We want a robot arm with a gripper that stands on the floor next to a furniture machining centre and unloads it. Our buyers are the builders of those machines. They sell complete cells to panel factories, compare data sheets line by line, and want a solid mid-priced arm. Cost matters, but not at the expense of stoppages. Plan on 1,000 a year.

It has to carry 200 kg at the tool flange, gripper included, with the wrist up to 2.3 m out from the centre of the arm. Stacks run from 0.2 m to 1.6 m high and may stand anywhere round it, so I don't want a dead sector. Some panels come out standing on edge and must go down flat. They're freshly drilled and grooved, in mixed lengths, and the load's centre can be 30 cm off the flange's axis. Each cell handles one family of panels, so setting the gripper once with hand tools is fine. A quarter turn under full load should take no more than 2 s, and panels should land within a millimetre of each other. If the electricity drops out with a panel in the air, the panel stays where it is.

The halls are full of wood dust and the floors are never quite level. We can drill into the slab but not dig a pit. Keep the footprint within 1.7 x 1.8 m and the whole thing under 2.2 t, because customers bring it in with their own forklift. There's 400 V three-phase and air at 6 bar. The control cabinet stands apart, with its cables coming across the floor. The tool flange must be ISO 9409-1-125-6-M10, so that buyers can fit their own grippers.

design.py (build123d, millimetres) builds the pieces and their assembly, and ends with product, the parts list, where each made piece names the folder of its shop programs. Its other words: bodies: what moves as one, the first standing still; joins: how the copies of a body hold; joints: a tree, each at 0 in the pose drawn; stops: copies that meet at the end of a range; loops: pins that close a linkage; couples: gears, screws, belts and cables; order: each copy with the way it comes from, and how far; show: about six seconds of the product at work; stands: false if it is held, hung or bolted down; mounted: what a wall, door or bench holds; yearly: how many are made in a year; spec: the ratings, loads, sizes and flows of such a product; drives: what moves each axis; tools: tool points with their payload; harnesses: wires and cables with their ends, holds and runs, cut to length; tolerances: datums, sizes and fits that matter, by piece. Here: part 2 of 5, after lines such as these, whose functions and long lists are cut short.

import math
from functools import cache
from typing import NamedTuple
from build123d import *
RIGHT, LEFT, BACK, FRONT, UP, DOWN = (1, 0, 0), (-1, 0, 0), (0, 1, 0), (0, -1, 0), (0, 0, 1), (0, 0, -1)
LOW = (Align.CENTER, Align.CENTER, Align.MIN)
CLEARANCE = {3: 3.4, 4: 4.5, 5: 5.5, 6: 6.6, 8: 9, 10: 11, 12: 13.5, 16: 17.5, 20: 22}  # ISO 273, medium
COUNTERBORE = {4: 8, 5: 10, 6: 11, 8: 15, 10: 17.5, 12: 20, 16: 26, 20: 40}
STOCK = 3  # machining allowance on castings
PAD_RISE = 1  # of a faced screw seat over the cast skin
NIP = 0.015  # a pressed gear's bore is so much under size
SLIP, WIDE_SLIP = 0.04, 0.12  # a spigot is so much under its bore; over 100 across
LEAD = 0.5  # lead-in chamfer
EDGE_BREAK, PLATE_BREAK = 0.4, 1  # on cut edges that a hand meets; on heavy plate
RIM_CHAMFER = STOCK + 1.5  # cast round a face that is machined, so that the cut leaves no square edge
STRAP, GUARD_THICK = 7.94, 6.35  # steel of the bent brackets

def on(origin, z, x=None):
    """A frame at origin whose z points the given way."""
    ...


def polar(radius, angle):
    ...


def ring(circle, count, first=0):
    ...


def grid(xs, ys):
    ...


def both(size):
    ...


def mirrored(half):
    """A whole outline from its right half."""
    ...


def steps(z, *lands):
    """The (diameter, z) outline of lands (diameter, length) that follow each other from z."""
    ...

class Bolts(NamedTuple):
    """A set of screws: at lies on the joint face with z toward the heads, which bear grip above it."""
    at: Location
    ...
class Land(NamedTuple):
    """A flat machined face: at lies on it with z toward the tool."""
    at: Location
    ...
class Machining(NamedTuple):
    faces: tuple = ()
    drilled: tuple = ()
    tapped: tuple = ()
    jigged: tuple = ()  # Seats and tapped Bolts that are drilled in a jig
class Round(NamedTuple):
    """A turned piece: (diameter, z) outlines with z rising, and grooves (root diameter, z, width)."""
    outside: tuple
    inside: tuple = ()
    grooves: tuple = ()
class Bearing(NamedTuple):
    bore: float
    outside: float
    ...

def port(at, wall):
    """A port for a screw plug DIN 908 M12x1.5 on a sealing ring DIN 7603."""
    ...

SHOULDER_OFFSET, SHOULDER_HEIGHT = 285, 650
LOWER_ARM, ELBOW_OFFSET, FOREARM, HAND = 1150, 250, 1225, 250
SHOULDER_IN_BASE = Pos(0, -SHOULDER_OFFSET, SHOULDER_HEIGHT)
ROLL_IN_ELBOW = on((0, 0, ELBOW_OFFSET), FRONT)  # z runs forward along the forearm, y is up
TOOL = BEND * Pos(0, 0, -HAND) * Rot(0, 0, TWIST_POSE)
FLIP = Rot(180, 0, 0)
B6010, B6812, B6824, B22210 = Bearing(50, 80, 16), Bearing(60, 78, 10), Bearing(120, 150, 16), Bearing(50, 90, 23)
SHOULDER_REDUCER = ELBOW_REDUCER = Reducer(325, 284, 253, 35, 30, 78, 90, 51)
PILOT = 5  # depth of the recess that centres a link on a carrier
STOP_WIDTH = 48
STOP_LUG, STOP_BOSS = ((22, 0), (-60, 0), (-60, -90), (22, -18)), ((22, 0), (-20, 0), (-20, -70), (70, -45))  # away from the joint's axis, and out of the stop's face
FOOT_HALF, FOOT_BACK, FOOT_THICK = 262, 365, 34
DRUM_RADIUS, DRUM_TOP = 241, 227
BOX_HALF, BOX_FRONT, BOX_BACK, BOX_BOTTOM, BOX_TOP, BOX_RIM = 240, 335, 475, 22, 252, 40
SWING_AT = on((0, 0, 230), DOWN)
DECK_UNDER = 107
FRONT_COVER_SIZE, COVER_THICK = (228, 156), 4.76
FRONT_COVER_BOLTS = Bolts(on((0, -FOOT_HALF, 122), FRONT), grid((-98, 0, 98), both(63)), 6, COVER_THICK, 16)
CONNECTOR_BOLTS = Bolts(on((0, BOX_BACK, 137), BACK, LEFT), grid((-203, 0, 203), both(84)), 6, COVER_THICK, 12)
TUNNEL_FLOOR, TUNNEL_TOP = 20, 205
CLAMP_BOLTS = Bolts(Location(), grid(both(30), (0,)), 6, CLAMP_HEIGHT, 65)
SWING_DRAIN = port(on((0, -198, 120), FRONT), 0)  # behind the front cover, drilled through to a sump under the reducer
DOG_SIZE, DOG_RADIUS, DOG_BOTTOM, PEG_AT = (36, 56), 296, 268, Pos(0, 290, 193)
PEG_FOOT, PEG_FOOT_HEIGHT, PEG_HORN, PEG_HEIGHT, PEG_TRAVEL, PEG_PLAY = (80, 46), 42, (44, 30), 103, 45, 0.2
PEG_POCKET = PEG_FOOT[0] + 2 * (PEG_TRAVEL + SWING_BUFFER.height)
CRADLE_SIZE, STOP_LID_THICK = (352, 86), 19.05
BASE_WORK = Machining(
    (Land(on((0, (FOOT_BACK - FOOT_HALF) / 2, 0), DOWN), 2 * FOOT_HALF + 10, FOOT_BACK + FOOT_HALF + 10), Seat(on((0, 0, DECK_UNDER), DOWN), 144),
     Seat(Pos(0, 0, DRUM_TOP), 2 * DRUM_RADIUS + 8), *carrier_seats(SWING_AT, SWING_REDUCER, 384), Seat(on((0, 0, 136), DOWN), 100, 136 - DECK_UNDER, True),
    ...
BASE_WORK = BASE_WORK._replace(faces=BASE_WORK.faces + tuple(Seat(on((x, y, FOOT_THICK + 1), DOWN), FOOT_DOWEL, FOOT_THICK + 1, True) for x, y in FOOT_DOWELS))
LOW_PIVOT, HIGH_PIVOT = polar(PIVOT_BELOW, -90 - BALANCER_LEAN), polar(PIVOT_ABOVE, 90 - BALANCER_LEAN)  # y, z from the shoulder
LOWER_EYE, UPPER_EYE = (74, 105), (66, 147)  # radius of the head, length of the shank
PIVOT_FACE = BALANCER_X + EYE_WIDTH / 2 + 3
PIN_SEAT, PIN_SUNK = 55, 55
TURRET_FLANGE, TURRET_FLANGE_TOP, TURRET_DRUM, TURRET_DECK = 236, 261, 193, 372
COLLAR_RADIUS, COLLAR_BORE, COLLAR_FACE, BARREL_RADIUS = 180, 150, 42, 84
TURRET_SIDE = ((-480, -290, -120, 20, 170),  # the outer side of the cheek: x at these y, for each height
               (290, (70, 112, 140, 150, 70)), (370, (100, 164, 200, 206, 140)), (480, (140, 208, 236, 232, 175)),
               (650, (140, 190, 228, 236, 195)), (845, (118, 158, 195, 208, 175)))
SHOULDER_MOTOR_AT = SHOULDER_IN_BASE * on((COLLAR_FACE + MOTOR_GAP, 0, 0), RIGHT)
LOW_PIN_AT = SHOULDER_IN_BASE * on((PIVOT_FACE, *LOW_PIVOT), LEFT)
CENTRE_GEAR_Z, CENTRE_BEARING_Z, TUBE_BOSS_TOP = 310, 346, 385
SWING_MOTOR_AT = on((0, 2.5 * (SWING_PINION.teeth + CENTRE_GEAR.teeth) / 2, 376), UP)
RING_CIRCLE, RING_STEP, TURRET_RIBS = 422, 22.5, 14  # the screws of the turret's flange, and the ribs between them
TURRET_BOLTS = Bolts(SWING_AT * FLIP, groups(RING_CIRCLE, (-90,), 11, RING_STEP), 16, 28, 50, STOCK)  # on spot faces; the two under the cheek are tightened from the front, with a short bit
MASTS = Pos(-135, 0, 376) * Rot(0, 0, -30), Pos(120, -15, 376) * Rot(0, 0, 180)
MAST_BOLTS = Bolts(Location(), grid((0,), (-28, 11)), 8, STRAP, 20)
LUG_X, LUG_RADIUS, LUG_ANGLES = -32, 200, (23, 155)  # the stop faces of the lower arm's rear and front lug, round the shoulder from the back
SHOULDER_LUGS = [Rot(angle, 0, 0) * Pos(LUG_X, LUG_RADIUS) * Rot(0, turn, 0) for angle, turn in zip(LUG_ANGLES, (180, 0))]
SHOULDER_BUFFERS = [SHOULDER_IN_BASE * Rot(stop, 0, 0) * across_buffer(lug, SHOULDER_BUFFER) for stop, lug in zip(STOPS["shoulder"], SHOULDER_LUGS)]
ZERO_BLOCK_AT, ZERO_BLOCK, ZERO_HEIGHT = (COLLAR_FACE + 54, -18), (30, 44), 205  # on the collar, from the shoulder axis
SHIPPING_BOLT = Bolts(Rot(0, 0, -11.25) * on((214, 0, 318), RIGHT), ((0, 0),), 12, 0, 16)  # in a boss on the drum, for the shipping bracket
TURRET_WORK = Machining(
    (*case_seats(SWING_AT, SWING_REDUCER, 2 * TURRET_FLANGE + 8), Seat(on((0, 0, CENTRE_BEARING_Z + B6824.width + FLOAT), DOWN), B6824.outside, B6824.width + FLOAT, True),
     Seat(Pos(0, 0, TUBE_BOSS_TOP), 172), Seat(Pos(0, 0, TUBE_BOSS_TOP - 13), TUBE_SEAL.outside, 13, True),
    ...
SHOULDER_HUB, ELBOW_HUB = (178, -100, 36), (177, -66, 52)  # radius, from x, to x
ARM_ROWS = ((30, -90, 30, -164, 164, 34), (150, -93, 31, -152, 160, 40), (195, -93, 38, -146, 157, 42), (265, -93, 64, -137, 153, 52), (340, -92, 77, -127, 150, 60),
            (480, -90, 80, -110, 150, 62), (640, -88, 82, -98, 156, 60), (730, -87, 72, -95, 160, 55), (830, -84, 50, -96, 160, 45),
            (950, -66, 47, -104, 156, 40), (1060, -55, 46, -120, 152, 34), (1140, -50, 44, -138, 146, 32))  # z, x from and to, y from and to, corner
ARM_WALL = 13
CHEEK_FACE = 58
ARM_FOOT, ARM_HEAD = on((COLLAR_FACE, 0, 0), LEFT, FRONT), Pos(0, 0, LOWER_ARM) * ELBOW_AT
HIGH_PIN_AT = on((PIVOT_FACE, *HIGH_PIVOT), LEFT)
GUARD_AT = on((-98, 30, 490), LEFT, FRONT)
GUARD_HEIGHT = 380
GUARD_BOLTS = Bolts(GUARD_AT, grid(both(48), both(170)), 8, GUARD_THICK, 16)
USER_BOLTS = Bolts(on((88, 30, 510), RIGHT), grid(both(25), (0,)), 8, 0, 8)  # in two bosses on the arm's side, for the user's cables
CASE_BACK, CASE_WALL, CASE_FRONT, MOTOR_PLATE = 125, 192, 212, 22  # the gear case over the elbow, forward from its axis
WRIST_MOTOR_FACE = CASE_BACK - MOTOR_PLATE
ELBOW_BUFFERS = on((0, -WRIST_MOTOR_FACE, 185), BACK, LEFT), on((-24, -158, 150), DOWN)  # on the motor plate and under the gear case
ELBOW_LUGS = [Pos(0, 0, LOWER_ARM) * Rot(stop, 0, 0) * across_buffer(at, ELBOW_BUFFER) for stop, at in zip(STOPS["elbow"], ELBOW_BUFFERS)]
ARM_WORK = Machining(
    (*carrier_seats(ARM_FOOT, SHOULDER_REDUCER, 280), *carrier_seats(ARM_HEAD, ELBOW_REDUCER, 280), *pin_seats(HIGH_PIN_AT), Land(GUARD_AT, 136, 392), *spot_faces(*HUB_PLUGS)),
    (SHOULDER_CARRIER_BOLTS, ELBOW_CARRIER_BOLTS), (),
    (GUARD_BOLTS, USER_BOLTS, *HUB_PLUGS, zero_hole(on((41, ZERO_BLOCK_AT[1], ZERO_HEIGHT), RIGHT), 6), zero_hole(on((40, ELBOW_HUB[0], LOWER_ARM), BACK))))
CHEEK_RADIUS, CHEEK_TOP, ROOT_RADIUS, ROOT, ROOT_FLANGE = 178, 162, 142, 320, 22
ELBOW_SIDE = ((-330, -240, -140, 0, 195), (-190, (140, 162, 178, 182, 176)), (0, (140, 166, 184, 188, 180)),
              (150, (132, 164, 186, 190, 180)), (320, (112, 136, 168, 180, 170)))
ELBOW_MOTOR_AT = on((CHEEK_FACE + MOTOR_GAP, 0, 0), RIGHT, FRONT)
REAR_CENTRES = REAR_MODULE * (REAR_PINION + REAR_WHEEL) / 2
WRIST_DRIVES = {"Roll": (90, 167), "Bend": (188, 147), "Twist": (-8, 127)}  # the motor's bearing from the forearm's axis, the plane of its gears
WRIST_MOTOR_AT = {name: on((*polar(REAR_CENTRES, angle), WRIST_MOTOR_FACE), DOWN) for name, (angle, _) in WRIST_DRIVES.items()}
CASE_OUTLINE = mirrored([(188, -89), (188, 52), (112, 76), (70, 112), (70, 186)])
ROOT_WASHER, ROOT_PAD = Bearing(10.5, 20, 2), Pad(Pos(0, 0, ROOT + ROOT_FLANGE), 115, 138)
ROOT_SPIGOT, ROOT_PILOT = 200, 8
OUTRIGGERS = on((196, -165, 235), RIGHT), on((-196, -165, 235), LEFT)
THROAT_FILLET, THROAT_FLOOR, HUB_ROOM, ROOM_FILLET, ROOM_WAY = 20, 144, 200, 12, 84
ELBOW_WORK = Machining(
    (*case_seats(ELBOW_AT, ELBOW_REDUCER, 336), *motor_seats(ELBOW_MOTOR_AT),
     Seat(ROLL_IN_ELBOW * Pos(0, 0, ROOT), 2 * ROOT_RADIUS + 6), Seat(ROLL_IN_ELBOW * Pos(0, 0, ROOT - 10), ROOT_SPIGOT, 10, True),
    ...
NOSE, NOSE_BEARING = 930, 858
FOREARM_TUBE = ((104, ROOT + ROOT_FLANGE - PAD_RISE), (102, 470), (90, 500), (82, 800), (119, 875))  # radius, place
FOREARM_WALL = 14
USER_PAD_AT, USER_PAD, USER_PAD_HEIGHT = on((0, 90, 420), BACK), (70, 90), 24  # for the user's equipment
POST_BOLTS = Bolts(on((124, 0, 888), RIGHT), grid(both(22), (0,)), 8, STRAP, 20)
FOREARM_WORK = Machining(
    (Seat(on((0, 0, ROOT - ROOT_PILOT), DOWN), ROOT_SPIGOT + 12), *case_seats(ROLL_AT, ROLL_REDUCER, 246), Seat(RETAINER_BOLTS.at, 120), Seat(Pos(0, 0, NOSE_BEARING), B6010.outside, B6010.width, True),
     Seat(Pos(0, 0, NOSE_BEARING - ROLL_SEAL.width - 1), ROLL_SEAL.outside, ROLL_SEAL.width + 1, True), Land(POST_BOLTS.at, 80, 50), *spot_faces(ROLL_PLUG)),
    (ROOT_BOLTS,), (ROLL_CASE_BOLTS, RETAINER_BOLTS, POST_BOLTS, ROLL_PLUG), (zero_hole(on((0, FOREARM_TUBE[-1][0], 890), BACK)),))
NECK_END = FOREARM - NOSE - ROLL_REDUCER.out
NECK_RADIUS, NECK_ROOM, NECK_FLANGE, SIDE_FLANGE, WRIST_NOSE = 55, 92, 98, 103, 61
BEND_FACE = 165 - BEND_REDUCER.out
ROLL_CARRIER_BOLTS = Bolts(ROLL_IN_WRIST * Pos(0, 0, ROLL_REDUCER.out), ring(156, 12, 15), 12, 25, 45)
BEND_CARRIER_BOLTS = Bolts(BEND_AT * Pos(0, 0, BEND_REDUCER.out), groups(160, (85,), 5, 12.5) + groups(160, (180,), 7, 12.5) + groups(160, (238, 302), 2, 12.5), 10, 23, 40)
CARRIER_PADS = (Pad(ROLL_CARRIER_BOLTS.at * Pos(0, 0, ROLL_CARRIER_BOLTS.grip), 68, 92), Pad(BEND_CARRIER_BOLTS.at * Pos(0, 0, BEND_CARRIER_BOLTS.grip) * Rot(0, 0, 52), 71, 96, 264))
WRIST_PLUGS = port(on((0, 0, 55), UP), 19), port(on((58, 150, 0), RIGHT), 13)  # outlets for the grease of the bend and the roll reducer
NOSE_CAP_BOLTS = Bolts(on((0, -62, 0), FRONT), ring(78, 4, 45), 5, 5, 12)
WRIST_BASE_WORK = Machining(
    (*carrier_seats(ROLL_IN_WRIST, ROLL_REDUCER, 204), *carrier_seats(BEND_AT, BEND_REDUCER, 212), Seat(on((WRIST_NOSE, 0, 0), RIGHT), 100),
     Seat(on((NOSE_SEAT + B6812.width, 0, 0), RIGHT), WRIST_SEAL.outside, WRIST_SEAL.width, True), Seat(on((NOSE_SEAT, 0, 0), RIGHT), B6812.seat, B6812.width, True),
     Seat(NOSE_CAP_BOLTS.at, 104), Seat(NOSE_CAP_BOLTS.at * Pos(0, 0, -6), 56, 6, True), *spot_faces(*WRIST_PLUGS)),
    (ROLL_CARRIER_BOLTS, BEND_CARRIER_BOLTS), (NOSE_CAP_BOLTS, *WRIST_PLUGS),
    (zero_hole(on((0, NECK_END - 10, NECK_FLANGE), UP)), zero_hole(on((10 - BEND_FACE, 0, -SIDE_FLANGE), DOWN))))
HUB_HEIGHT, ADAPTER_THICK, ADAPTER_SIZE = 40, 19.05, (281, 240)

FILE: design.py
ADAPTER_HUB = Round(steps(-HUB_HEIGHT - 6, (80 - SLIP, 6), (156, HUB_HEIGHT), (80 - 2 * SLIP, 6)), steps(-HUB_HEIGHT - 6, (60, HUB_HEIGHT + 12)))
BEAM_TOP = -HUB_HEIGHT - ADAPTER_THICK
BEAM_CELL, BEAM_LENGTH, BEAM_X, BEAM_Y = 45, 1700, 118, -20
SLOT, SLOT_LIP, SLOT_DEPTH = 10, 4.5, 13.5  # the 10 mm groove of 45 mm profiles
BEAM_BOTTOM = BEAM_TOP - 2 * BEAM_CELL
ADAPTER_BOLTS = Bolts(on((0, 0, -HUB_HEIGHT), DOWN), ring(125, 6, 30), 10, ADAPTER_THICK, 35)
BEAM_BOLTS = Bolts(Pos(0, 0, BEAM_TOP), grid(both(BEAM_X), (-100, 0, 100)), 8, ADAPTER_THICK, 30)
RAIL_LENGTH, RAIL_WIDTH, RAIL_HEIGHT, GUIDE_HEIGHT, RAIL_Y = 420, 20, 17.5, 30, 620  # profile rail, size 20
RAIL_HOLES = grid((0,), range(-190, 171, 60))
RAIL_BOLTS = Bolts(FLIP, RAIL_HOLES[:-1], 5, 9, 20, 8.5)
RAIL_STOP = Bearing(5.3, 9, 15)  # a sleeve on the outermost screw keeps a loosened bar on its rail
RAIL_STOP_BOLT = Bolts(FLIP, RAIL_HOLES[-1:], 5, RAIL_BOLTS.grip + RAIL_STOP.width, 35)
HANGER_SIZE, HANGER_THICK = (112, 300), 12.7
HANGER_TOP = BEAM_BOTTOM - GUIDE_HEIGHT
BAR_WIDTH, BAR_HEIGHT, BAR_LENGTH, BAR_COVER, FOAM_THICK = 120, 62, 412, 14, 20
# each bar from the middle of its top face, its supply end toward +y and the outer side toward +x
BAR_Y = {1: (-500, 0, 500), -1: (-545, -20, 505)}
BARS = [TOOL * Pos(side * BEAM_X, y, HANGER_TOP - HANGER_THICK) * Rot(0, 0, 90 - 90 * side) for side in BAR_Y for y in BAR_Y[side]]
END_BARS, MIDDLE_BARS = [BARS[k] for k in (0, 2, 3, 5)], [BARS[k] for k in (1, 4)]
BAR_BOLTS = Bolts(Location(), grid(both(30), both(140)), 6, HANGER_THICK, 20)
CARRIAGE_BOLTS = Bolts(on((0, 0, HANGER_THICK), DOWN), grid(both(16), both(18)), 5, 7, 12, HANGER_THICK - 7)
SPACER_BOLTS = Bolts(on((0, 0, HANGER_THICK + GUIDE_HEIGHT), DOWN), grid((0,), both(70)), 8, 19, 30, 11)
DUCT_Z, DUCT_D = -22, 20
END_COVER_BOLTS = Bolts(Location(), grid(both(52), (-8, 8 - BAR_HEIGHT)), 4, BAR_COVER - 4.5, 16, 4.5)
GASKET_THICK, GASKET_SEAT = 1.5, Land(on((0, -BAR_HEIGHT / 2, 1.2), DOWN), BAR_WIDTH - 3, BAR_HEIGHT - 3, 1.2, 8.5)  # squeezed by a fifth
SENSING_Z, SENSING_D = -44, 3  # leads the chamber's vacuum through the supply cover to the switch
GAUGE_PLUG, EXHAUST_Y = port(Pos(0, 160), 14), -175  # the ejector's inlet is drilled through the gauge port
BAR_ENDS = on((0, -BAR_LENGTH / 2, 0), FRONT), on((0, BAR_LENGTH / 2, 0), BACK, LEFT)
VALVE_SIZE, VALVE_PORTS = (76, 44, 24), (-19, -41)
VALVE_BOLTS = Bolts(Pos(0, 0, BAR_COVER), grid(both(28), (-30,)), 4, VALVE_SIZE[2], 30)
VALVE_RINGS, VALVE_CORD, VALVE_GLAND = {"Air O-ring": (DUCT_Z, 14), "Sensing O-ring": (SENSING_Z, 5)}, 2, 1.5  # between valve and cover: place, bore
SUCTION_HOLES = grid((-36, 0, 36), range(-180, 181, 30))
LOCK_Y, DISC_Y, LOCK_WIDTH = 58, -14, 50
LOCK_FACE = on((BEAM_CELL / 2, 0, HANGER_THICK + GUIDE_HEIGHT + BEAM_CELL), RIGHT)
LOCK_BOLTS = Bolts(LOCK_FACE, grid(both(13), both(BEAM_CELL / 2)), 5, 13, 25, 7)
LOCK_FOOT_BOLTS = Bolts(on((43, 0, HANGER_THICK), DOWN), grid((0,), both(14)), 5, 7, 16, HANGER_THICK - 7)
LOCK_OUTLINE = ((0, 42), (0, -45), (8, -53), (8, -75), (33, -75), (33, -56), (20, -43), (20, 42))  # out from the beam's side, up from its middle
DISC_BASE, DISC = Round(steps(0, (78, 16))), Round((*steps(0, (40, 3), (64, 9)), (60, 14)), steps(0, (CLEARANCE[6], 7), (15, 7)))
DISC_BASE_BOLTS = Bolts(Location(), grid((0,), both(BEAM_CELL / 2)), 5, 9, 20, 7)
DISC_BOLT = Bolts(Pos(0, 0, 16), ((0, 0),), 6, 7, 20, through=16)
DISC_BASE_WORK = Machining((), (DISC_BASE_BOLTS,), (DISC_BOLT,))
CHAIN_X, CHAIN_WIDTH, CHAIN_HEIGHT, CHAIN_RADIUS, CHAIN_RUN = -51, 26, 18, 48, 190
CHAIN_TOP = 2 * CHAIN_RADIUS + CHAIN_HEIGHT
CHAIN_BOLT = Bolts(Pos(CHAIN_X, 0, HANGER_THICK), ((0, 0),), 5, 2, 12, through=HANGER_THICK)
JUNCTION_SIZE = (150, 120, 60)
JUNCTION_BOLTS = Bolts(on((0, 0, BEAM_TOP), DOWN), grid(both(85), (0,)), 5, 4, 16, through=ADAPTER_THICK)


# ---------------------------------------------------------------- cable brackets and clamps
class Angle(NamedTuple):
    """A bent bracket: its foot lies on z = 0 from x = toe to heel, and its leg rises at heel. Holes are (x or z, y, diameter)."""
    thick: float
    width: float
    toe: float
    heel: float
    leg: float
    foot_holes: tuple
    leg_holes: tuple
    edge: float = 0  # break of the cut edges, on one that is too large for the tumbler

    def outside(self, z, y=0):
        return on((self.heel, y, z), RIGHT, UP)


def holes_for(bolts):
    return tuple((x, y, CLEARANCE[bolts.m]) for x, y in bolts.spots)


def across(holes):
    return tuple((y, x, d) for x, y, d in holes)


def clamp_holes(z, ys=(0,)):
    return tuple((z + x, y, CLAMP_BOLTS.m) for y in ys for x, _ in CLAMP_BOLTS.spots)


BEND_RADIUS = 1.25  # in thicknesses
RING_D, RING_BORE, RING_WIDTH, RING_HEIGHT = 126, 67, 44, 76  # clamp of the cable carrier
GUIDE_BORE = 84  # the ring on the forearm only guides the carrier, which turns in it and feeds through it from the loop behind
RING_BOLTS = Bolts(Location(), grid(both(42), (0,)), 8, STRAP, 25).moved(FLIP)
COIL_D, COIL_WIRE, COIL_PITCH, COIL_TURNS = 78, 5, 13, 15  # keeps the carrier from kinking at the elbow's ring
COIL_BOLTS = Bolts(on((0, RING_WIDTH / 2, RING_HEIGHT), BACK), ring(96, 3, 90), 4, 4, 16)
MAST_CLAMP_HEIGHT = 184  # as high as the leaning arm allows, to lengthen the stretch that the swing twists
MAST = Angle(STRAP, 44, -40, 50, 226, across(holes_for(MAST_BOLTS)), clamp_holes(MAST_CLAMP_HEIGHT))
GUARD = Angle(GUARD_THICK, GUARD_HEIGHT, -62, 180, 195, holes_for(GUARD_BOLTS), clamp_holes(155, both(155)), EDGE_BREAK)
LOOM_BRACKET = Angle(STRAP, 90, -260, 0, 350, tuple((-205, y, 6) for y in both(30)), (*((325, y, 9) for y in both(34)), *clamp_holes(110)), EDGE_BREAK)
LOOM_BRACKET_AT = on((-196 - STRAP, 160, 235), FRONT, LEFT)
POST_TURN, POST_REACH = -45, 128
POST = Angle(STRAP, 104, -POST_REACH - 52, 0, 186, tuple((-POST_REACH + x, y, 9) for x, y in ring(84, 2, 90 + POST_TURN)), tuple((150 + x, y, d) for x, y, d in holes_for(POST_BOLTS)))
POST_AT = POST_BOLTS.at * on((150, 0, 0), LEFT, DOWN)
CARRIER_ARM_SIZE, CARRIER_TILT = (150, 104), 22
CARRIER_RING_IN_ARM = Pos(-85, 0, STRAP) * Rot(0, 0, 90 + CARRIER_TILT)
BRIDGE_SIZE, BRIDGE_AT = (2 * BEAM_X + BEAM_CELL, 110), Pos(0, -255, BEAM_TOP)
BRIDGE_BOLTS = Bolts(Location(), grid(both(BEAM_X), both(35)), 8, STRAP, 20)
GRIPPER_RING_ON_BRIDGE = Pos(-42, 0, STRAP) * Rot(0, 0, 75)
# Place along the connector plate, contacts, and the amps that each is rated for. Main: three modules of 4 x 40 A, one for each main motor.
# Wrist: four of 6 x 16 A, contacts 1 to 12 for the wrist motors and 13 to 24 for the six brakes. Encoder: two of 12 x 10 A
PANEL_SOCKETS = {"main": (-112, 12, 40), "wrist": (-56, 24, 16), "encoder": (0, 24, 10)}
SOCKET_CUTOUT = (35, 112)  # heavy-duty connectors, size 24 B
SOCKET_BOLTS = Bolts(Pos(0, 0, COVER_THICK), grid(both(16), both(65)), 4, 4, 10, through=COVER_THICK)
AIR_INLET, SIGNAL_INLET = (48, -25), (48, 25)
EARTH_STUD, EARTH_LUG = (48, -60), 1
EARTH_BOLT = Bolts(on((*EARTH_STUD, 0), DOWN), ((0, 0),), 6, 0, 12, through=COVER_THICK)
BOARD_SIZE, BOARD_AT = (80, 50), on((120, 20, -10), DOWN)
BOARD_BOLTS = Bolts(Location(), grid(both(35), both(20)), 3, 1.6, 6)
BATTERY_AT = on((120, -45, 0), DOWN)
BATTERY_BOLTS = Bolts(Location(), grid(both(36), (0,)), 3, 2, 6, through=COVER_THICK)
CHAIN_LUG = Angle(3.04, 30, -44, 0, 32, ((CHAIN_X + BEAM_CELL / 2, 0, 3),), ((CHAIN_TOP + 3.04 - GUIDE_HEIGHT - 1.5 * BEAM_CELL, 0, 5.5),))
CHAIN_LUG_AT = on((-BEAM_CELL / 2, 0, HANGER_THICK + CHAIN_TOP + CHAIN_LUG.thick), DOWN)
CHAIN_TOP_BOLT = Bolts(on((CHAIN_X, 0, HANGER_THICK + CHAIN_TOP), DOWN), ((0, 0),), 3, 2, 5)
CHAIN_LUG_BOLT = Bolts(on((-BEAM_CELL / 2, 0, HANGER_THICK + GUIDE_HEIGHT + 1.5 * BEAM_CELL), LEFT), ((0, 0),), 5, CHAIN_LUG.thick, 14)


# ================================================================ features that many pieces share
def rod(at, d, z0, z1, mode=Mode.ADD):
    with Locations(at * Pos(0, 0, z0)):
        Cylinder(d / 2, z1 - z0, align=LOW, mode=mode)


def slab(at, width, height, corner, z0, z1, edge=0, bevel=0):
    """A block with round corners; edge rounds the rim of its top, bevel chamfers it."""
    with BuildPart() as block:
        with BuildSketch(Plane.XY.offset(z0)):
            RectangleRounded(width, height, corner) if corner else Rectangle(width, height)
        extrude(amount=z1 - z0)
        if edge:
            fillet(block.edges().group_by(Axis.Z)[-1], edge)
        if bevel:
            chamfer(block.edges().group_by(Axis.Z)[-1], bevel)
    return block.part.moved(at)


def prism(at, points, corner, z0, z1, edge=0, foot=0):
    """A block on a polygon; edge rounds the rim of its top, foot chamfers that of its bottom."""
    with BuildPart() as block:
        with BuildSketch(Plane.XY.offset(z0)) as outline:
            Polygon(*points, align=None)
            if corner:
                fillet(outline.vertices(), corner)
        extrude(amount=z1 - z0, dir=UP)
        if edge:
            fillet(block.edges().group_by(Axis.Z)[-1], edge)
        if foot:
            chamfer(block.edges().group_by(Axis.Z)[0], foot)
    return block.part.moved(at)


def spun(at, *corners):
    """A body of revolution about z from corners (radius, z) or (radius, z, fillet)."""
    with BuildPart() as body:
        with BuildSketch(Plane.XZ) as section:
            Polygon(*(corner[:2] for corner in corners), align=None)
            for r, z, radius in (corner for corner in corners if len(corner) > 2):
                fillet(section.vertices().sort_by_distance((r, z, 0))[0], radius)
        revolve(axis=Axis.Z)
    return body.part.moved(at)


def belt(*circles):
    """The outline that wraps circles (x, y, radius), listed anticlockwise."""
    pairs = list(zip(circles, circles[1:] + circles[:1]))
    normals = [math.degrees(math.atan2(b[1] - a[1], b[0] - a[0]) - math.acos((a[2] - b[2]) / math.dist(a[:2], b[:2]))) for a, b in pairs]
    rim = lambda circle, angle: Vector(circle[:2]) + Vector(polar(circle[2], angle))
    with BuildSketch() as outline:
        with BuildLine():
            for (a, b), before, after in zip(pairs, normals[-1:] + normals, normals):
                ThreePointArc(rim(a, before), rim(a, before + (after - before) % 360 / 2), rim(a, after))
                Line(rim(a, after), rim(b, after))
        make_face()
    return outline.sketch


def evenly(rows, count):
    """Rows at even steps on curves that pass through the given rows and never overshoot them."""
    rates = [[(v - u) / (b[0] - a[0]) for u, v in zip(a, b)] for a, b in zip(rows, rows[1:])]
    slopes = [rates[0], *([2 * p * q / (p + q) if p * q > 0 else 0 for p, q in zip(a, b)] for a, b in zip(rates, rates[1:])), rates[-1]]
    for i in range(count):
        z = rows[0][0] + (rows[-1][0] - rows[0][0]) * i / (count - 1)
        k = max(n for n in range(len(rows) - 1) if rows[n][0] <= z)
        h = rows[k + 1][0] - rows[k][0]
        t = (z - rows[k][0]) / h
        yield [(1 - t) ** 2 * ((1 + 2 * t) * a + t * h * p) + t * t * ((3 - 2 * t) * b + (t - 1) * h * q) for a, b, p, q in zip(rows[k], rows[k + 1], slopes[k], slopes[k + 1])]


def limb(rows, wall=0):
    """A smooth body along z through rounded sections; with wall, the room inside it."""
    with BuildPart() as body:
        for z, x0, x1, y0, y1, corner in rows:
            with BuildSketch(Plane.XY.offset(z)), Locations(((x0 + x1) / 2, (y0 + y1) / 2)):
                RectangleRounded(x1 - x0 - 2 * wall, y1 - y0 - 2 * wall, corner - wall)
        loft()
    return body.part


def crowned(side, wall=0):
    """All that lies to the left of a cheek's crowned outer side."""
    ys, *rows = side
    with BuildPart() as body:
        for z, xs in rows:
            with BuildSketch(Plane.XY.offset(z)):
                with BuildLine():
                    crown = Spline(*((x - wall, y) for x, y in zip(xs, ys)))
                    Polyline(crown @ 1, (0, ys[-1]), (0, ys[0]), crown @ 0)
                make_face()
        loft()
    return body.part


def cheek(outline, face, side, edge):
    """A cheek that stands out along x from a flat face to a crowned side with a round edge."""
    with BuildPart() as body:
        extrude(Plane.YZ.offset(face) * outline, 300, dir=RIGHT)
        add(crowned(side), mode=Mode.INTERSECT)
        fillet(body.faces().filter_by(GeomType.BSPLINE).edges(), edge)
    return body.part


def drill(bolts):
    hole = [(CLEARANCE[bolts.m] / 2, 0), (CLEARANCE[bolts.m] / 2, bolts.grip)]
    if bolts.sink:
        hole += [(COUNTERBORE[bolts.m] / 2, bolts.grip), (COUNTERBORE[bolts.m] / 2, bolts.grip + bolts.sink - LEAD * bolts.lead_in)]
    if bolts.lead_in:
        hole += [(COUNTERBORE[bolts.m] / 2 + LEAD, bolts.grip + bolts.sink)]
    cutter = spun(Location(), (0, 0), *hole, (0, hole[-1][1]))
    return [cutter.moved(place) for place in bolts.places(lift=-bolts.grip)]


def tap(bolts):
    major, core = bolts.m / 2, (bolts.m - bolts.pitch) / 2
    foot = [(0, -bolts.through)] if bolts.through else [(core, -bolts.tap_depth), (core, -bolts.drill_depth), (0, -bolts.drill_depth - 0.6 * core)]
    cutter = spun(Location(), (0, 0), (major, 0), (major, -bolts.tap_depth), *foot)
    return [cutter.moved(place) for place in bolts.places(lift=-bolts.grip)]


def recess(face):
    if isinstance(face, Land):
        return slab(face.at, face.width, face.height, face.corner, 0, face.depth)
    r = face.d / 2
    mouth = [(r, face.depth - LEAD), (r + LEAD, face.depth)] if face.fit else [(r, face.depth)]
    return spun(face.at, (0, -0.6 * r * face.point), (r, 0), *mouth, (0, face.depth))


def cast_pad(seat):
    """A screws' seat with its stock, and with flanks at 45 degrees."""
    with BuildPart() as sector:
        with BuildSketch(Plane.XZ), Locations(((seat.inner + seat.outer) / 2, 0)):
            Trapezoid(seat.outer - seat.inner + 2 * STOCK - PAD_RISE, 2 * STOCK, 45)
        revolve(axis=Axis.Z, revolution_arc=seat.angle)
    return sector.part.moved(seat.at)


def pad(seat, z0, z1, margin=0):
    with BuildPart() as sector:
        with BuildSketch(Plane.XZ), Locations((seat.inner - margin, z0)):
            Rectangle(seat.outer - seat.inner + 2 * margin, z1 - z0, align=Align.MIN)
        revolve(axis=Axis.Z, revolution_arc=min(360, seat.angle + 2 * margin))
    return sector.part.moved(seat.at * Rot(0, 0, -margin))


def machine(work):
    """Cuts faces and seats, then holes, in the piece being built."""
    faces, tapped = ([item for item in (*work.faces, *work.tapped, *work.jigged) if isinstance(item, Bolts) == threaded] for threaded in (False, True))
    holes = [*(hole for bolts in work.drilled for hole in drill(bolts)), *(hole for bolts in tapped for hole in tap(bolts))]
    for cutters in ([recess(face) for face in faces], holes):
        if cutters:
            add(cutters, mode=Mode.SUBTRACT)


def casting(skin, cores):
    with BuildPart() as raw:
        add(skin)
        add(cores, mode=Mode.SUBTRACT)
    return raw.part


def deburred(blank):
    """A flat piece with its outline and cut-outs broken on both faces."""
    with BuildPart() as piece:
        add(blank)
        chamfer([edge for edge in piece.faces().filter_by(Axis.Z).edges() if not edge.is_closed], EDGE_BREAK)
    return piece.part


def machined(blank, work):
    with BuildPart() as piece:
        add(blank)
        machine(work)
    return piece.part


def section(shape):
    """The (radius, z) corners of a turned piece, anticlockwise, its square outer corners chamfered."""
    (_, z0), (_, z1) = shape.outside[0], shape.outside[-1]
    inside = list(shape.inside) or [(0, z0), (0, z1)]
    if inside[-1][1] < z1 - 1e-6:
        inside += [(0, inside[-1][1]), (0, z1)]
    loop = [Vector(d / 2, z) for d, z in (*shape.outside, *reversed(inside))]
    corners = []
    for before, here, after in zip(loop[-1:] + loop, loop, loop[1:] + loop[:1]):
        come, go = here - before, after - here
        if here.X and come.normalized().cross(go.normalized()).Z > 0.999 and min(come.length, go.length) > 2 * LEAD:
            corners += [here - come.normalized() * LEAD, here + go.normalized() * LEAD]
        else:
            corners.append(here)
    return [(round(p.X, 4), round(p.Y, 4)) for p in corners]


@cache
def turned(shape):
    with BuildPart() as piece:
        with BuildSketch(Plane.XZ):
            Polygon(*section(shape), align=None)
            for d, z, width in shape.grooves:
                with Locations((d / 2, z)):
                    Rectangle(10, width, align=Align.MIN, mode=Mode.SUBTRACT)
        revolve(axis=Axis.Z)
    return piece.part


def key_at(key, z):
    """Where a key lies in a shaft along z: on the +x side."""
    return on((key.shaft / 2 - key.sunk, 0, z), RIGHT, UP)


@cache
def make_key(key):
    with BuildPart() as piece:
        with BuildSketch():
            SlotOverall(key.length, key.width)
        extrude(amount=key.height)
    return piece.part


KEY_PLAY = 0.2


def backlash(gear):
    """Running play, and room for what the quench distorts and grows."""
    return round(0.025 * gear.module + 0.03 + 0.0004 * gear.module * gear.teeth, 2)


def keyway(key, z0, z1):
    with Locations((0, 0, z0)):
        Box(key.top + KEY_PLAY, key.width, z1 - z0, align=(Align.MIN, Align.CENTER, Align.MIN), mode=Mode.SUBTRACT)


def half_tooth(gear, teeth, radius):
    """Half the angle, in degrees, of a 20 degree involute tooth at a radius."""
    pitch, pressure = gear.module * teeth / 2, math.radians(20)
    angle = math.acos(min(1, pitch * math.cos(pressure) / radius))
    return math.degrees((math.pi * gear.module / 2 - backlash(gear)) / (2 * pitch) + math.tan(pressure) - pressure - math.tan(angle) + angle)


@cache
def make_spur_gear(gear):
    pitch = gear.module * gear.teeth / 2
    root, tip = pitch - 1.25 * gear.module, pitch + gear.module
    start = max(root, pitch * math.cos(math.radians(20)))
    flank = [polar(r, 180 / gear.teeth - half_tooth(gear, gear.teeth, r)) for r in (start, (start + tip) / 2, tip + 0.2)]
    foot = polar(root, 180 / gear.teeth - half_tooth(gear, gear.teeth, root))
    with BuildPart() as piece:
        add(turned(gear.blank))
        with BuildSketch(Plane.XY.offset(gear.face[0])), PolarLocations(0, gear.teeth, 180 / gear.teeth):
            add(tooth_gap(foot, flank))
        extrude(amount=gear.face[1] - gear.face[0], dir=UP, mode=Mode.SUBTRACT)
        if gear.key:
            keyway(gear.key, gear.blank.outside[0][1], gear.blank.outside[-1][1])
    return piece.part


def tooth_gap(foot, flank):
    """The gap between two teeth, about the x axis, from its root corner and three points of its flank."""
    other = lambda p: (p[0], -p[1])
    over = (flank[-1][0] + 1, flank[-1][1])
    with BuildSketch() as gap:
        with BuildLine():
            ThreePointArc(*flank)
            Polyline(flank[-1], over, other(over), other(flank[-1]))
            ThreePointArc(*map(other, reversed(flank)))
            Polyline(other(flank[0]), *([other(foot), foot] if math.dist(foot, flank[0]) > 0.01 else []), flank[0])
        make_face()
    return gap.sketch


def mitre_blank(gear):
    pitch, lift = gear.module * gear.teeth / 2, gear.module * math.sqrt(0.5)
    tip, heel = (2 * (pitch + lift), pitch - lift), (2 * (pitch - 2.2 * lift), pitch + 2.2 * lift)
    front, bore = tip[1] * gear.toe, gear.key.shaft - NIP
    recess = [(gear.recess[0], front), gear.recess, (bore, gear.recess[1])] if gear.recess else [(bore, front)]
    return Round(((tip[0] * gear.toe, front), tip, heel, (gear.hub, heel[1]), (gear.hub, gear.back)), (*recess, (bore, gear.back)))


def mitre_flank(gear):
    """The plane that touches the back cone, and on it the root corner and flank of a gap, from the pitch point."""
    pitch, teeth = gear.module * gear.teeth / 2, gear.teeth * math.sqrt(2)
    radius = gear.module * teeth / 2
    radii = (radius - 1.25 * gear.module, max(radius * 0.94, radius - gear.module), radius, radius + 1.1 * gear.module)
    foot, *flank = [(x - radius, y) for x, y in (polar(r, 180 / teeth - half_tooth(gear, teeth, r)) for r in radii)]
    return Plane((pitch, 0, pitch), x_dir=(1, 0, -1), z_dir=(1, 0, 1)), foot, flank


@cache
def make_mitre_gear(gear):
    plane, foot, flank = mitre_flank(gear)
    heel = (plane * tooth_gap(foot, flank)).face().outer_wire()
    gap = Solid.make_loft([scale(heel, k, about=(0, 0, 0)).wire() for k in (0.55, 1.05)], True)
    with BuildPart() as piece:
        with BuildSketch(Plane.XZ):
            Polygon(*section(mitre_blank(gear)), align=None)
        revolve(axis=Axis.Z)
        with PolarLocations(0, gear.teeth, 180 / gear.teeth):
            add(gap, mode=Mode.SUBTRACT)
        keyway(gear.key, 0, gear.back)
    return piece.part


def plate(size, corner, thick, *bolt_sets, holes=()):
    """A flat cut piece on z = 0, with clearance holes and further holes (x, y, diameter)."""
    with BuildPart() as piece:
        with BuildSketch():
            RectangleRounded(*size, corner) if corner else Rectangle(*size)
            for x, y, d in (*holes, *((x, y, CLEARANCE[bolts.m]) for bolts in bolt_sets for x, y in bolts.spots)):
                with Locations((x, y)):
                    Circle(d / 2, mode=Mode.SUBTRACT)
        extrude(amount=thick)
    return piece.part


# ================================================================ castings: the skin, the cores that hollow it, the machined piece
ALONG_X = on((0, 0, 0), RIGHT)  # its x is the robot's y, its y the robot's z
ALONG_Y = on((0, 0, 0), BACK, LEFT)


@cache
def base_skin():
    with BuildPart() as skin:
        add(spun(Location(), (0, 10), (DRUM_RADIUS + 15, 10), (DRUM_RADIUS + 15, FOOT_THICK), (DRUM_RADIUS + 2, FOOT_THICK, 12), (DRUM_RADIUS, DRUM_TOP - 6),
                 (DRUM_RADIUS - 5, DRUM_TOP + STOCK), (0, DRUM_TOP + STOCK)))
        add(prism(Location(), mirrored([(FOOT_HALF - 28, -FOOT_HALF + 2), (FOOT_HALF, -FOOT_HALF + 30), (FOOT_HALF, FOOT_BACK)]), 24, -STOCK, FOOT_THICK, 4))
        add(slab(FRONT_COVER_BOLTS.at, 240, 168, 24, -70, STOCK, bevel=RIM_CHAMFER))
        add(slab(Pos(0, 270), 300, 180, 20, TUNNEL_FLOOR, TUNNEL_TOP, 18))  # cable tunnel
        add(slab(PEG_AT * Pos(0, 4), CRADLE_SIZE[0], CRADLE_SIZE[1] + 8, 5, -15, PEG_FOOT_HEIGHT + STOCK, bevel=RIM_CHAMFER))  # cradle of the swing's stop
        with BuildPart(mode=Mode.PRIVATE) as box:
            add(slab(Pos(0, (BOX_FRONT + BOX_BACK - STOCK) / 2), 2 * BOX_HALF, BOX_BACK - STOCK - BOX_FRONT, 22, BOX_BOTTOM, BOX_TOP))
            fillet(box.faces().filter_by(Axis.Z).edges(), 6)
        add(box.part)
        add(slab(CONNECTOR_BOLTS.at, 2 * BOX_HALF + 4, BOX_TOP - BOX_BOTTOM - 2, 8, -BOX_RIM, STOCK, bevel=RIM_CHAMFER))
        add(slab(on((185, 2 - FOOT_HALF, FOOT_THICK / 2 - 2), FRONT), 76, 18, 4, -4, 2))  # pad for the casting's number
    return skin.part

@cache
def base_cores():
    with BuildPart() as cores:
        add(spun(Location(), (0, -30), (222, -30), (222, DECK_UNDER - STOCK, 12), (47, DECK_UNDER - STOCK), (47, 143), (188, 143), (194, 134),
                 (228, 134, 8), (228, 260), (0, 260)))
        add(slab(ALONG_Y * Pos(0, 60), 250, 80, 16, 150, 356))
        add(slab(Pos(0, 305), 270, 110, 14, 60, 178, 8))
        add([slab(Pos(x, 248), 34, 68, 14, 62, 176, 8) for x in both(117)])  # thin the knots of tunnel and drum
        add(slab(Pos(0, (BOX_FRONT + BOX_BACK) / 2 - 3), 2 * BOX_HALF - 20, BOX_BACK - BOX_FRONT - 26, 12, BOX_BOTTOM + 14, BOX_TOP - 10, 6))
        add(slab(CONNECTOR_BOLTS.at, 380, 144, 16, -30, 30))
        add(slab(FRONT_COVER_BOLTS.at, 170, 100, 16, -62, 30))
        add(slab(Pos(0, -86), 16, 56, 7, SWING_DRAIN.at.position.Z - 6, 150))  # sump
        add(slab(on((0, -FOOT_HALF, 0), FRONT), 170, 20, 5, -18, 10))  # gap for a pry bar under the foot
        add(slab(PEG_AT, PEG_POCKET - 2 * STOCK, PEG_FOOT[1] - 2 * STOCK, 6, STOCK, 60))
    return cores.part


def make_base():
    return machined(casting(base_skin(), base_cores()), BASE_WORK)


def cast_rim(radius, z, side=1):
    """The corners of a round end that is machined at z, from its side over the chamfer and the stock to the axis."""
    skin = z + side * STOCK
    return (radius, skin - side * RIM_CHAMFER), (radius - RIM_CHAMFER, skin), (0, skin)


def stop_block(at, outline):
    return prism(at * ALONG_X, outline, 3, -STOP_WIDTH / 2, STOP_WIDTH / 2)


@cache
def turret_skin():
    y, z = -SHOULDER_OFFSET, SHOULDER_HEIGHT
    barrel = (y + LOW_PIVOT[0], z + LOW_PIVOT[1], BARREL_RADIUS)
    with BuildPart() as skin:
        add(cheek(belt(barrel, (95, 400, 45), (-45, 590, 170), (y, z, COLLAR_RADIUS)), COLLAR_FACE, TURRET_SIDE, 13))
        with BuildPart(mode=Mode.PRIVATE) as chin:
            extrude(Plane.YZ.offset(PIVOT_FACE + 10) * belt((*barrel[:2], BARREL_RADIUS - 1), (-110, 365, 25), (-135, 430, 40)), COLLAR_FACE - PIVOT_FACE, dir=RIGHT)
            fillet(chin.edges().group_by(Axis.X)[0], 8)
        add(chin.part)
        add(spun(LOW_PIN_AT, (0, -30), (LOWER_EYE[0], -30), *cast_rim(LOWER_EYE[0], 0)))
        add(spun(Location(), *reversed(cast_rim(TURRET_FLANGE, SWING_AT.position.Z, -1)), (TURRET_FLANGE, TURRET_FLANGE_TOP, 8), (TURRET_DRUM, TURRET_FLANGE_TOP, 4),
                 (TURRET_DRUM, TURRET_DECK, 18), (84, TURRET_DECK, 6), *cast_rim(82, TUBE_BOSS_TOP)))
        rib = prism(on((0, 0, 0), FRONT), [(180, 250), (230, 250), (228, 264), (204, 285), (190, 345), (180, 345)], 4, -20, 20)
        with PolarLocations(0, TURRET_RIBS, -90 - (TURRET_RIBS - 1) / 2 * RING_STEP, TURRET_RIBS * RING_STEP):
            add(rib)
        add(slab(SWING_MOTOR_AT, 186, 190, 24, -34, STOCK, bevel=RIM_CHAMFER))
        rod(SWING_MOTOR_AT, 104, -125, -30)
        add(slab(Pos(MASTS[0].position), 52, 96, 12, -20, STOCK, bevel=RIM_CHAMFER))
        add(slab(SHOULDER_IN_BASE * Pos(ZERO_BLOCK_AT), *ZERO_BLOCK, 6, COLLAR_RADIUS - 15, COLLAR_RADIUS + 48, 4))  # block for the zero gauge
        add(slab(SHOULDER_IN_BASE * Pos(ZERO_BLOCK_AT) * Pos(8, 62), 24, 26, 5, COLLAR_RADIUS - 20, COLLAR_RADIUS + 40, 3))  # lug that guards the gauge
        add(spun(SHIPPING_BOLT.at, (0, -30), (25, -30), (22, 0, 4), (0, 0)))
        add(slab(on((0, -DOG_RADIUS, DOG_BOTTOM), DOWN), *DOG_SIZE, 5, -50, 0, 3))  # dog of the swing's stop
        add([stop_block(at, STOP_BOSS) for at in SHOULDER_BUFFERS])
    return skin.part


def turret_chamber():
    """The hollow of chin and cheek, with a window to the bay and a way down to the two screws under it"""
    with BuildPart() as chamber:
        with BuildSketch(Plane.YZ.offset(COLLAR_FACE + 26)) as room:
            Polygon((-340, 385), (-116, 385), (-116, 590), (-405, 590), (-375, 420), align=None)
            with Locations((-SHOULDER_OFFSET, SHOULDER_HEIGHT)):
                Circle(COLLAR_RADIUS + 2, mode=Mode.SUBTRACT)
            fillet(room.vertices(), 12)
        extrude(amount=200)
        barrel = Plane.YZ * belt((LOW_PIVOT[0] - SHOULDER_OFFSET, LOW_PIVOT[1] + SHOULDER_HEIGHT, BARREL_RADIUS - 30), (-144, 384, 24), (-150, 414, 26))
        extrude(barrel, 250)
        add(crowned(TURRET_SIDE, 28), mode=Mode.INTERSECT)
        extrude(barrel, -103)
        rod(LOW_PIN_AT, 190, -PIN_SUNK - 16, 0, Mode.SUBTRACT)  # leaves the pin's boss
        rod(Location(), 2 * TURRET_DRUM, TURRET_FLANGE_TOP, TURRET_DECK, Mode.SUBTRACT)  # and the drum's wall and deck
        add(slab(on((118, -100, 452), BACK), 116, 104, 22, -40, 30))
        for spot in TURRET_BOLTS.spots[6:8]:
            rod(Pos(*spot), 33, 272, 500)
    return chamber.part


@cache
def turret_cores():
    with BuildPart() as cores:
        add(crowned(TURRET_SIDE, 24))  # the open bay behind the collar
        add(slab(on((100, 112, 900), DOWN), 500, 400, 30, 0, 900 - 376 - STOCK), mode=Mode.INTERSECT)
        rod(Location(), 168, TURRET_DECK, TUBE_BOSS_TOP + 2 * STOCK, Mode.SUBTRACT)  # leaves the lip seal's seat whole
        add(slab(SWING_MOTOR_AT, 204, 200, 12, STOCK, 300))
        add(spun(Location(), (0, 200), (192, 200), (192, 240), (168, 240), (168, CENTRE_BEARING_Z, 4), (72, CENTRE_BEARING_Z), (72, 360), (66, 360), (66, 366), (55, 366),
                 (55, TUBE_BOSS_TOP + STOCK), (100, TUBE_BOSS_TOP + STOCK), (100, 420), (0, 420)))
        rod(SWING_MOTOR_AT, 76, -94, 30)
        add(slab(Pos(0, 164), 70, 50, 20, 230, 290))  # thins the floor of the pinion's well, and drains it to the reducer
        add(spun(SHOULDER_MOTOR_AT, (0, -90), (139, -90), (139, -25), (30, -25), (30, STOCK), (121, STOCK), (126, -2), (COLLAR_BORE - 6, -2, 10), (COLLAR_BORE + 6, 190), (0, 190)))
        add(slab(Pos(-45, -204, 0), 136, 48, 23, 272, 520))  # well over the two screws under the chin
        add(turret_chamber())
        with BuildSketch(Plane(SHOULDER_IN_BASE * on((COLLAR_FACE - 5, 0, 0), RIGHT))):  # relief for the arm as it leans back
            Polygon((40, 230), (40, -40), (230, -40), (230, 230), align=None)
            Circle(COLLAR_RADIUS + 3, mode=Mode.SUBTRACT)
        extrude(amount=33)
        rod(on((190, -28, 550), RIGHT), 56, 0, 80)  # way for the shoulder motor's cables
        rod(LOW_PIN_AT, PIN_SEAT - 2 * STOCK, STOCK - PIN_SUNK, 20)
    return cores.part


def make_turret():
    return machined(casting(turret_skin(), turret_cores()), TURRET_WORK)


def hub(size, z, edge):
    radius, x0, x1 = size
    return spun(Pos(0, 0, z) * on((0, 0, 0), RIGHT, DOWN if z == 0 else UP), (0, x0), (radius - 2, x0, edge), (radius, x1, 4), (0, x1))


@cache
def lower_arm_skin():
    with BuildPart() as skin:
        add(limb(evenly(ARM_ROWS, 20)))
        add(hub(SHOULDER_HUB, 0, 22))
        add(hub(ELBOW_HUB, LOWER_ARM, 26))
        add(spun(HIGH_PIN_AT, (0, -85), (62, -85), *cast_rim(56, 0)))
        add(slab(GUARD_AT, 126, GUARD_HEIGHT + 2, 16, -26, STOCK, bevel=RIM_CHAMFER))
        add([spun(place, (0, -14), (17, -14), (14, 0, 3), (0, 0)) for place in USER_BOLTS.places()])
        add([stop_block(at, STOP_LUG) for at in (SHOULDER_LUGS[0], *ELBOW_LUGS)])
        for y, width, top, corner in ((-120, 92, 164, 8), (-200, 66, 124, 5)):  # front stop lug; its underside points at the shoulder axis
            under = y * math.tan(math.radians(LUG_ANGLES[1]))
            with BuildSketch(Plane(on((LUG_X, y, (top + under) / 2), FRONT))):
                RectangleRounded(width, top - under, corner)
        loft()
    return skin.part


@cache
def lower_arm_cores():
    with BuildPart() as cores:
        add(limb([row for row in evenly(ARM_ROWS, 20) if 80 < row[0] < 1090], ARM_WALL))
        for (radius, _, _), z in ((SHOULDER_HUB, 0), (ELBOW_HUB, LOWER_ARM)):
            rod(on((0, 0, z), RIGHT), 2 * radius + 6, -120, 120, Mode.SUBTRACT)
        rod(HIGH_PIN_AT, 104, -80, 0, Mode.SUBTRACT)
        add(slab(GUARD_AT, 122, GUARD_HEIGHT - 6, 16, -26, 0), mode=Mode.SUBTRACT)
        add(slab(GUARD_AT * Pos(-34, 205), 48, 80, 10, -38, 0), mode=Mode.SUBTRACT)  # rib that feeds the guard's pad from the pin's boss
        rod(HIGH_PIN_AT, PIN_SEAT - 2 * STOCK, STOCK - PIN_SUNK, 20)
        for z in both(100):
            add(slab(GUARD_AT * Pos(0, z), 70, 110, 34, -50, 30))
        for at, reducer in ((ARM_FOOT, SHOULDER_REDUCER), (ARM_HEAD, ELBOW_REDUCER)):
            r, floor = reducer.flange / 2 + 3, reducer.out - PILOT - STOCK
            add(spun(at, (0, -20), (r, -20), (r, 48), (r - 12, floor + 6, 6), (140, floor + 6), (136, floor), (0, floor)))
    return cores.part


def make_lower_arm():
    return machined(casting(lower_arm_skin(), lower_arm_cores()), ARM_WORK)


def buffer_saddle():
    """Thickens the gear case's wall over the front buffer, and runs out into the cheek round the lower arm's hub"""
    foot, top = ELBOW_BUFFERS[1].position.Z, THROAT_FLOOR + THROAT_FILLET
    with BuildPart() as saddle:
        with BuildSketch(Plane.XZ.offset(WRIST_MOTOR_FACE)) as outline:
            Polygon((-110, top), (-70, foot), (CHEEK_FACE, foot), (CHEEK_FACE, 120), (70, 120), (70, top), align=None)
            fillet(outline.vertices().sort_by_distance((CHEEK_FACE, foot, 0))[0], THROAT_FILLET)
        extrude(amount=CASE_FRONT - 12 - WRIST_MOTOR_FACE)
        add(spun(ALONG_X, (0, -120), (HUB_ROOM, -120), (HUB_ROOM, CHEEK_FACE + 1, THROAT_FILLET), (0, CHEEK_FACE + 1)), mode=Mode.SUBTRACT)
    return saddle.part


@cache
def elbow_housing_skin():
    with BuildPart() as skin:
        add(cheek(belt((0, 0, CHEEK_RADIUS), (-170, 262, 40), (-252, 245, 60)), CHEEK_FACE, ELBOW_SIDE, 22))
        add(buffer_saddle())
        motor_room = [(-CASE_BACK - STOCK, THROAT_FLOOR), (-100, THROAT_FLOOR), (-60, CHEEK_TOP), (272, CHEEK_TOP), (272, 354), (-CASE_BACK - STOCK, 354)]
        add(prism(ALONG_X, motor_room, THROAT_FILLET, -120, 250), mode=Mode.SUBTRACT)
        add(spun(ROLL_IN_ELBOW * Rot(0, 0, 90), (0, CASE_WALL), (118, CASE_WALL), (ROOT_RADIUS, 255, 80), *cast_rim(ROOT_RADIUS, ROOT)))
        add(prism(ROLL_IN_ELBOW, CASE_OUTLINE, CASE_CORNER, CASE_BACK - STOCK, CASE_FRONT, 12, RIM_CHAMFER))
        add([slab(at, 46, 96, 10, -16, STOCK, bevel=RIM_CHAMFER) for at in OUTRIGGERS])
    return skin.part


@cache
def elbow_housing_cores():
    with BuildPart() as cores:
        add(spun(ROLL_IN_ELBOW, (0, 100), (81, 100), (81, CASE_WALL, ROOM_FILLET), (37, CASE_WALL), (37, 206), (33, 206), (33, 223), (97, 223, 14), (97, 350), (0, 350)))
        for name, (angle, _) in WRIST_DRIVES.items():
            add(spun(ROLL_IN_ELBOW * WRIST_MOTOR_AT[name], (0, 0), (0, -97), (20, -97), (24, -88), (52, -88, ROOM_FILLET), (52, 0)))
            between = ROLL_IN_ELBOW * Rot(0, 0, angle) * Pos(REAR_CENTRES / 2, 0)
            add(slab(between, REAR_CENTRES, ROOM_WAY, ROOM_FILLET + 2, 100, CASE_WALL - 1, ROOM_FILLET))  # blunts the ridges between wheel and pinion
        add(spun(ELBOW_MOTOR_AT, (0, -90), (139, -90), (139, -25), (30, -25), (30, STOCK), (120, STOCK), (123, -1), (130, -1, 4), (134, 110), (0, 110)))
        add(prism(ALONG_X, [(-222, 116), (-182, 36), (-140, 116)], 14, CHEEK_FACE - 5, 152))  # pocket in the cheek's inner side
        add(slab(ROLL_IN_ELBOW * Pos(124, -86, CASE_BACK), 150, 8, 0, -2 * STOCK, 2))  # keeps the face mill off the cheek
        add(spun(ROLL_IN_ELBOW * Rot(0, 0, -33) * on((0, 0, 237), RIGHT), (0, 70), (20, 70), (20, 158, 16), (0, 158)))  # thins the knot of cheek and barrel
    return cores.part


def make_elbow_housing():
    return machined(casting(elbow_housing_skin(), elbow_housing_cores()), ELBOW_WORK)


@cache
def forearm_skin():
    root, *tube = FOREARM_TUBE
    with BuildPart() as skin:
        add(spun(Rot(0, 0, -90), (0, ROOT - ROOT_PILOT - STOCK), (ROOT_SPIGOT / 2 + STOCK, ROOT - ROOT_PILOT - STOCK), (ROOT_SPIGOT / 2 + STOCK, ROOT - STOCK), *cast_rim(ROOT_RADIUS, ROOT, -1)[1::-1],
                 (ROOT_RADIUS, root[1], 3), (*root, 10), *((*corner, 30) for corner in tube), *cast_rim(tube[-1][0], NOSE)))
        add(cast_pad(ROOT_PAD))
        add(slab(POST_BOLTS.at, 70, 36, 8, -30, STOCK, bevel=RIM_CHAMFER))
        add(slab(USER_PAD_AT, *USER_PAD, 10, 0, USER_PAD_HEIGHT, 4))
        add(spun(Rot(0, 0, -90), (90, 380), (105.5, 380, 1.5), (105.5, 388, 1.5), (90, 388)))  # bead round the root
        add(slab(Rot(0, 0, 38) * on((110, 0, 900), RIGHT), 30, 36, 5, 0, 19, 3))  # lug for the roll's zero mark
    return skin.part


@cache
def forearm_cores():
    room = [(r - FOREARM_WALL, z, 20) for r, z in FOREARM_TUBE[1:-1]]
    wall = NOSE_BEARING + B6010.width
    with BuildPart() as cores:
        add(spun(Location(), (0, 280), (90, 280), *room, (84, 844, 8), (33, 844), (33, NOSE_BEARING + STOCK), (37, NOSE_BEARING + STOCK), (37, wall + STOCK),
                 (56, wall + STOCK), (58, wall - PAD_RISE), (92, wall - PAD_RISE, 8), (92, 910), (98, 910), (98, 960), (0, 960)))
        add(slab(USER_PAD_AT, *(side - 2 * FOREARM_WALL + 6 for side in USER_PAD), 10, -20, USER_PAD_HEIGHT - FOREARM_WALL, 6))  # keeps the wall even under the user's pad
    return cores.part


def make_forearm():
    with BuildPart() as forearm:
        add(casting(forearm_skin(), forearm_cores()))
        machine(FOREARM_WORK)
        add(pad(ROOT_PAD, 0, STOCK + 1, 1), mode=Mode.SUBTRACT)
        r = (ROOT_SPIGOT - WIDE_SLIP) / 2
        add(spun(Location(), (r - LEAD, ROOT - ROOT_PILOT), (150, ROOT - ROOT_PILOT), (150, ROOT), (r, ROOT), (r, ROOT - ROOT_PILOT + LEAD)), mode=Mode.SUBTRACT)
    return forearm.part


@cache
def wrist_base_skin():
    flange = NECK_END - ROLL_CARRIER_BOLTS.grip + PAD_RISE
    side = -BEND_FACE + BEND_CARRIER_BOLTS.grip - PAD_RISE
    with BuildPart() as skin:
        add(spun(on((0, 0, 0), RIGHT, DOWN), *reversed(cast_rim(SIDE_FLANGE, -BEND_FACE - PILOT, -1)), (SIDE_FLANGE, side, 4), (66, side, 4), (59, -40, 30),
                 (57, 34, 30), (47, 52), *cast_rim(47, WRIST_NOSE)))
        add(spun(on((0, 0, 0), BACK, DOWN), (0, 10), (NECK_RADIUS - 6, 10), (NECK_RADIUS, 36, 20), (NECK_RADIUS, 130, 100), (63, flange, 4), (NECK_FLANGE, flange, 4),
                 *cast_rim(NECK_FLANGE, NECK_END + PILOT)))
        add(slab(NOSE_CAP_BOLTS.at, 76, 76, 12, -45, STOCK, bevel=RIM_CHAMFER))
        add(prism(Location(), [(-30, 50), (-30, 165), (-48, 165), (-86, 98), (-86, 50)], 6, -20, 20))  # web from the side flange to the neck
        add([cast_pad(seat) for seat in CARRIER_PADS])
        rod(WRIST_PLUGS[1].at, 22, -8, STOCK)
    return skin.part


@cache
def wrist_base_cores():
    r = NECK_ROOM / 2
    with BuildPart() as cores:
        add(spun(on((0, 0, 0), RIGHT, DOWN), (0, -130), (r + 1, -130), (r + 1, -25), (38, -10), (36, 38), (36, 90), (0, 90)))
        add(spun(on((0, 0, 0), BACK, DOWN), (0, -90), (25, -90), (25, 10), (r, 33), (r, 260), (0, 260)))
    return cores.part


def make_wrist_base():
    with BuildPart() as piece:
        add(casting(wrist_base_skin(), wrist_base_cores()))
        add([pad(seat, 0, STOCK + 1, 1) for seat in CARRIER_PADS], mode=Mode.SUBTRACT)
        machine(WRIST_BASE_WORK)
    return piece.part
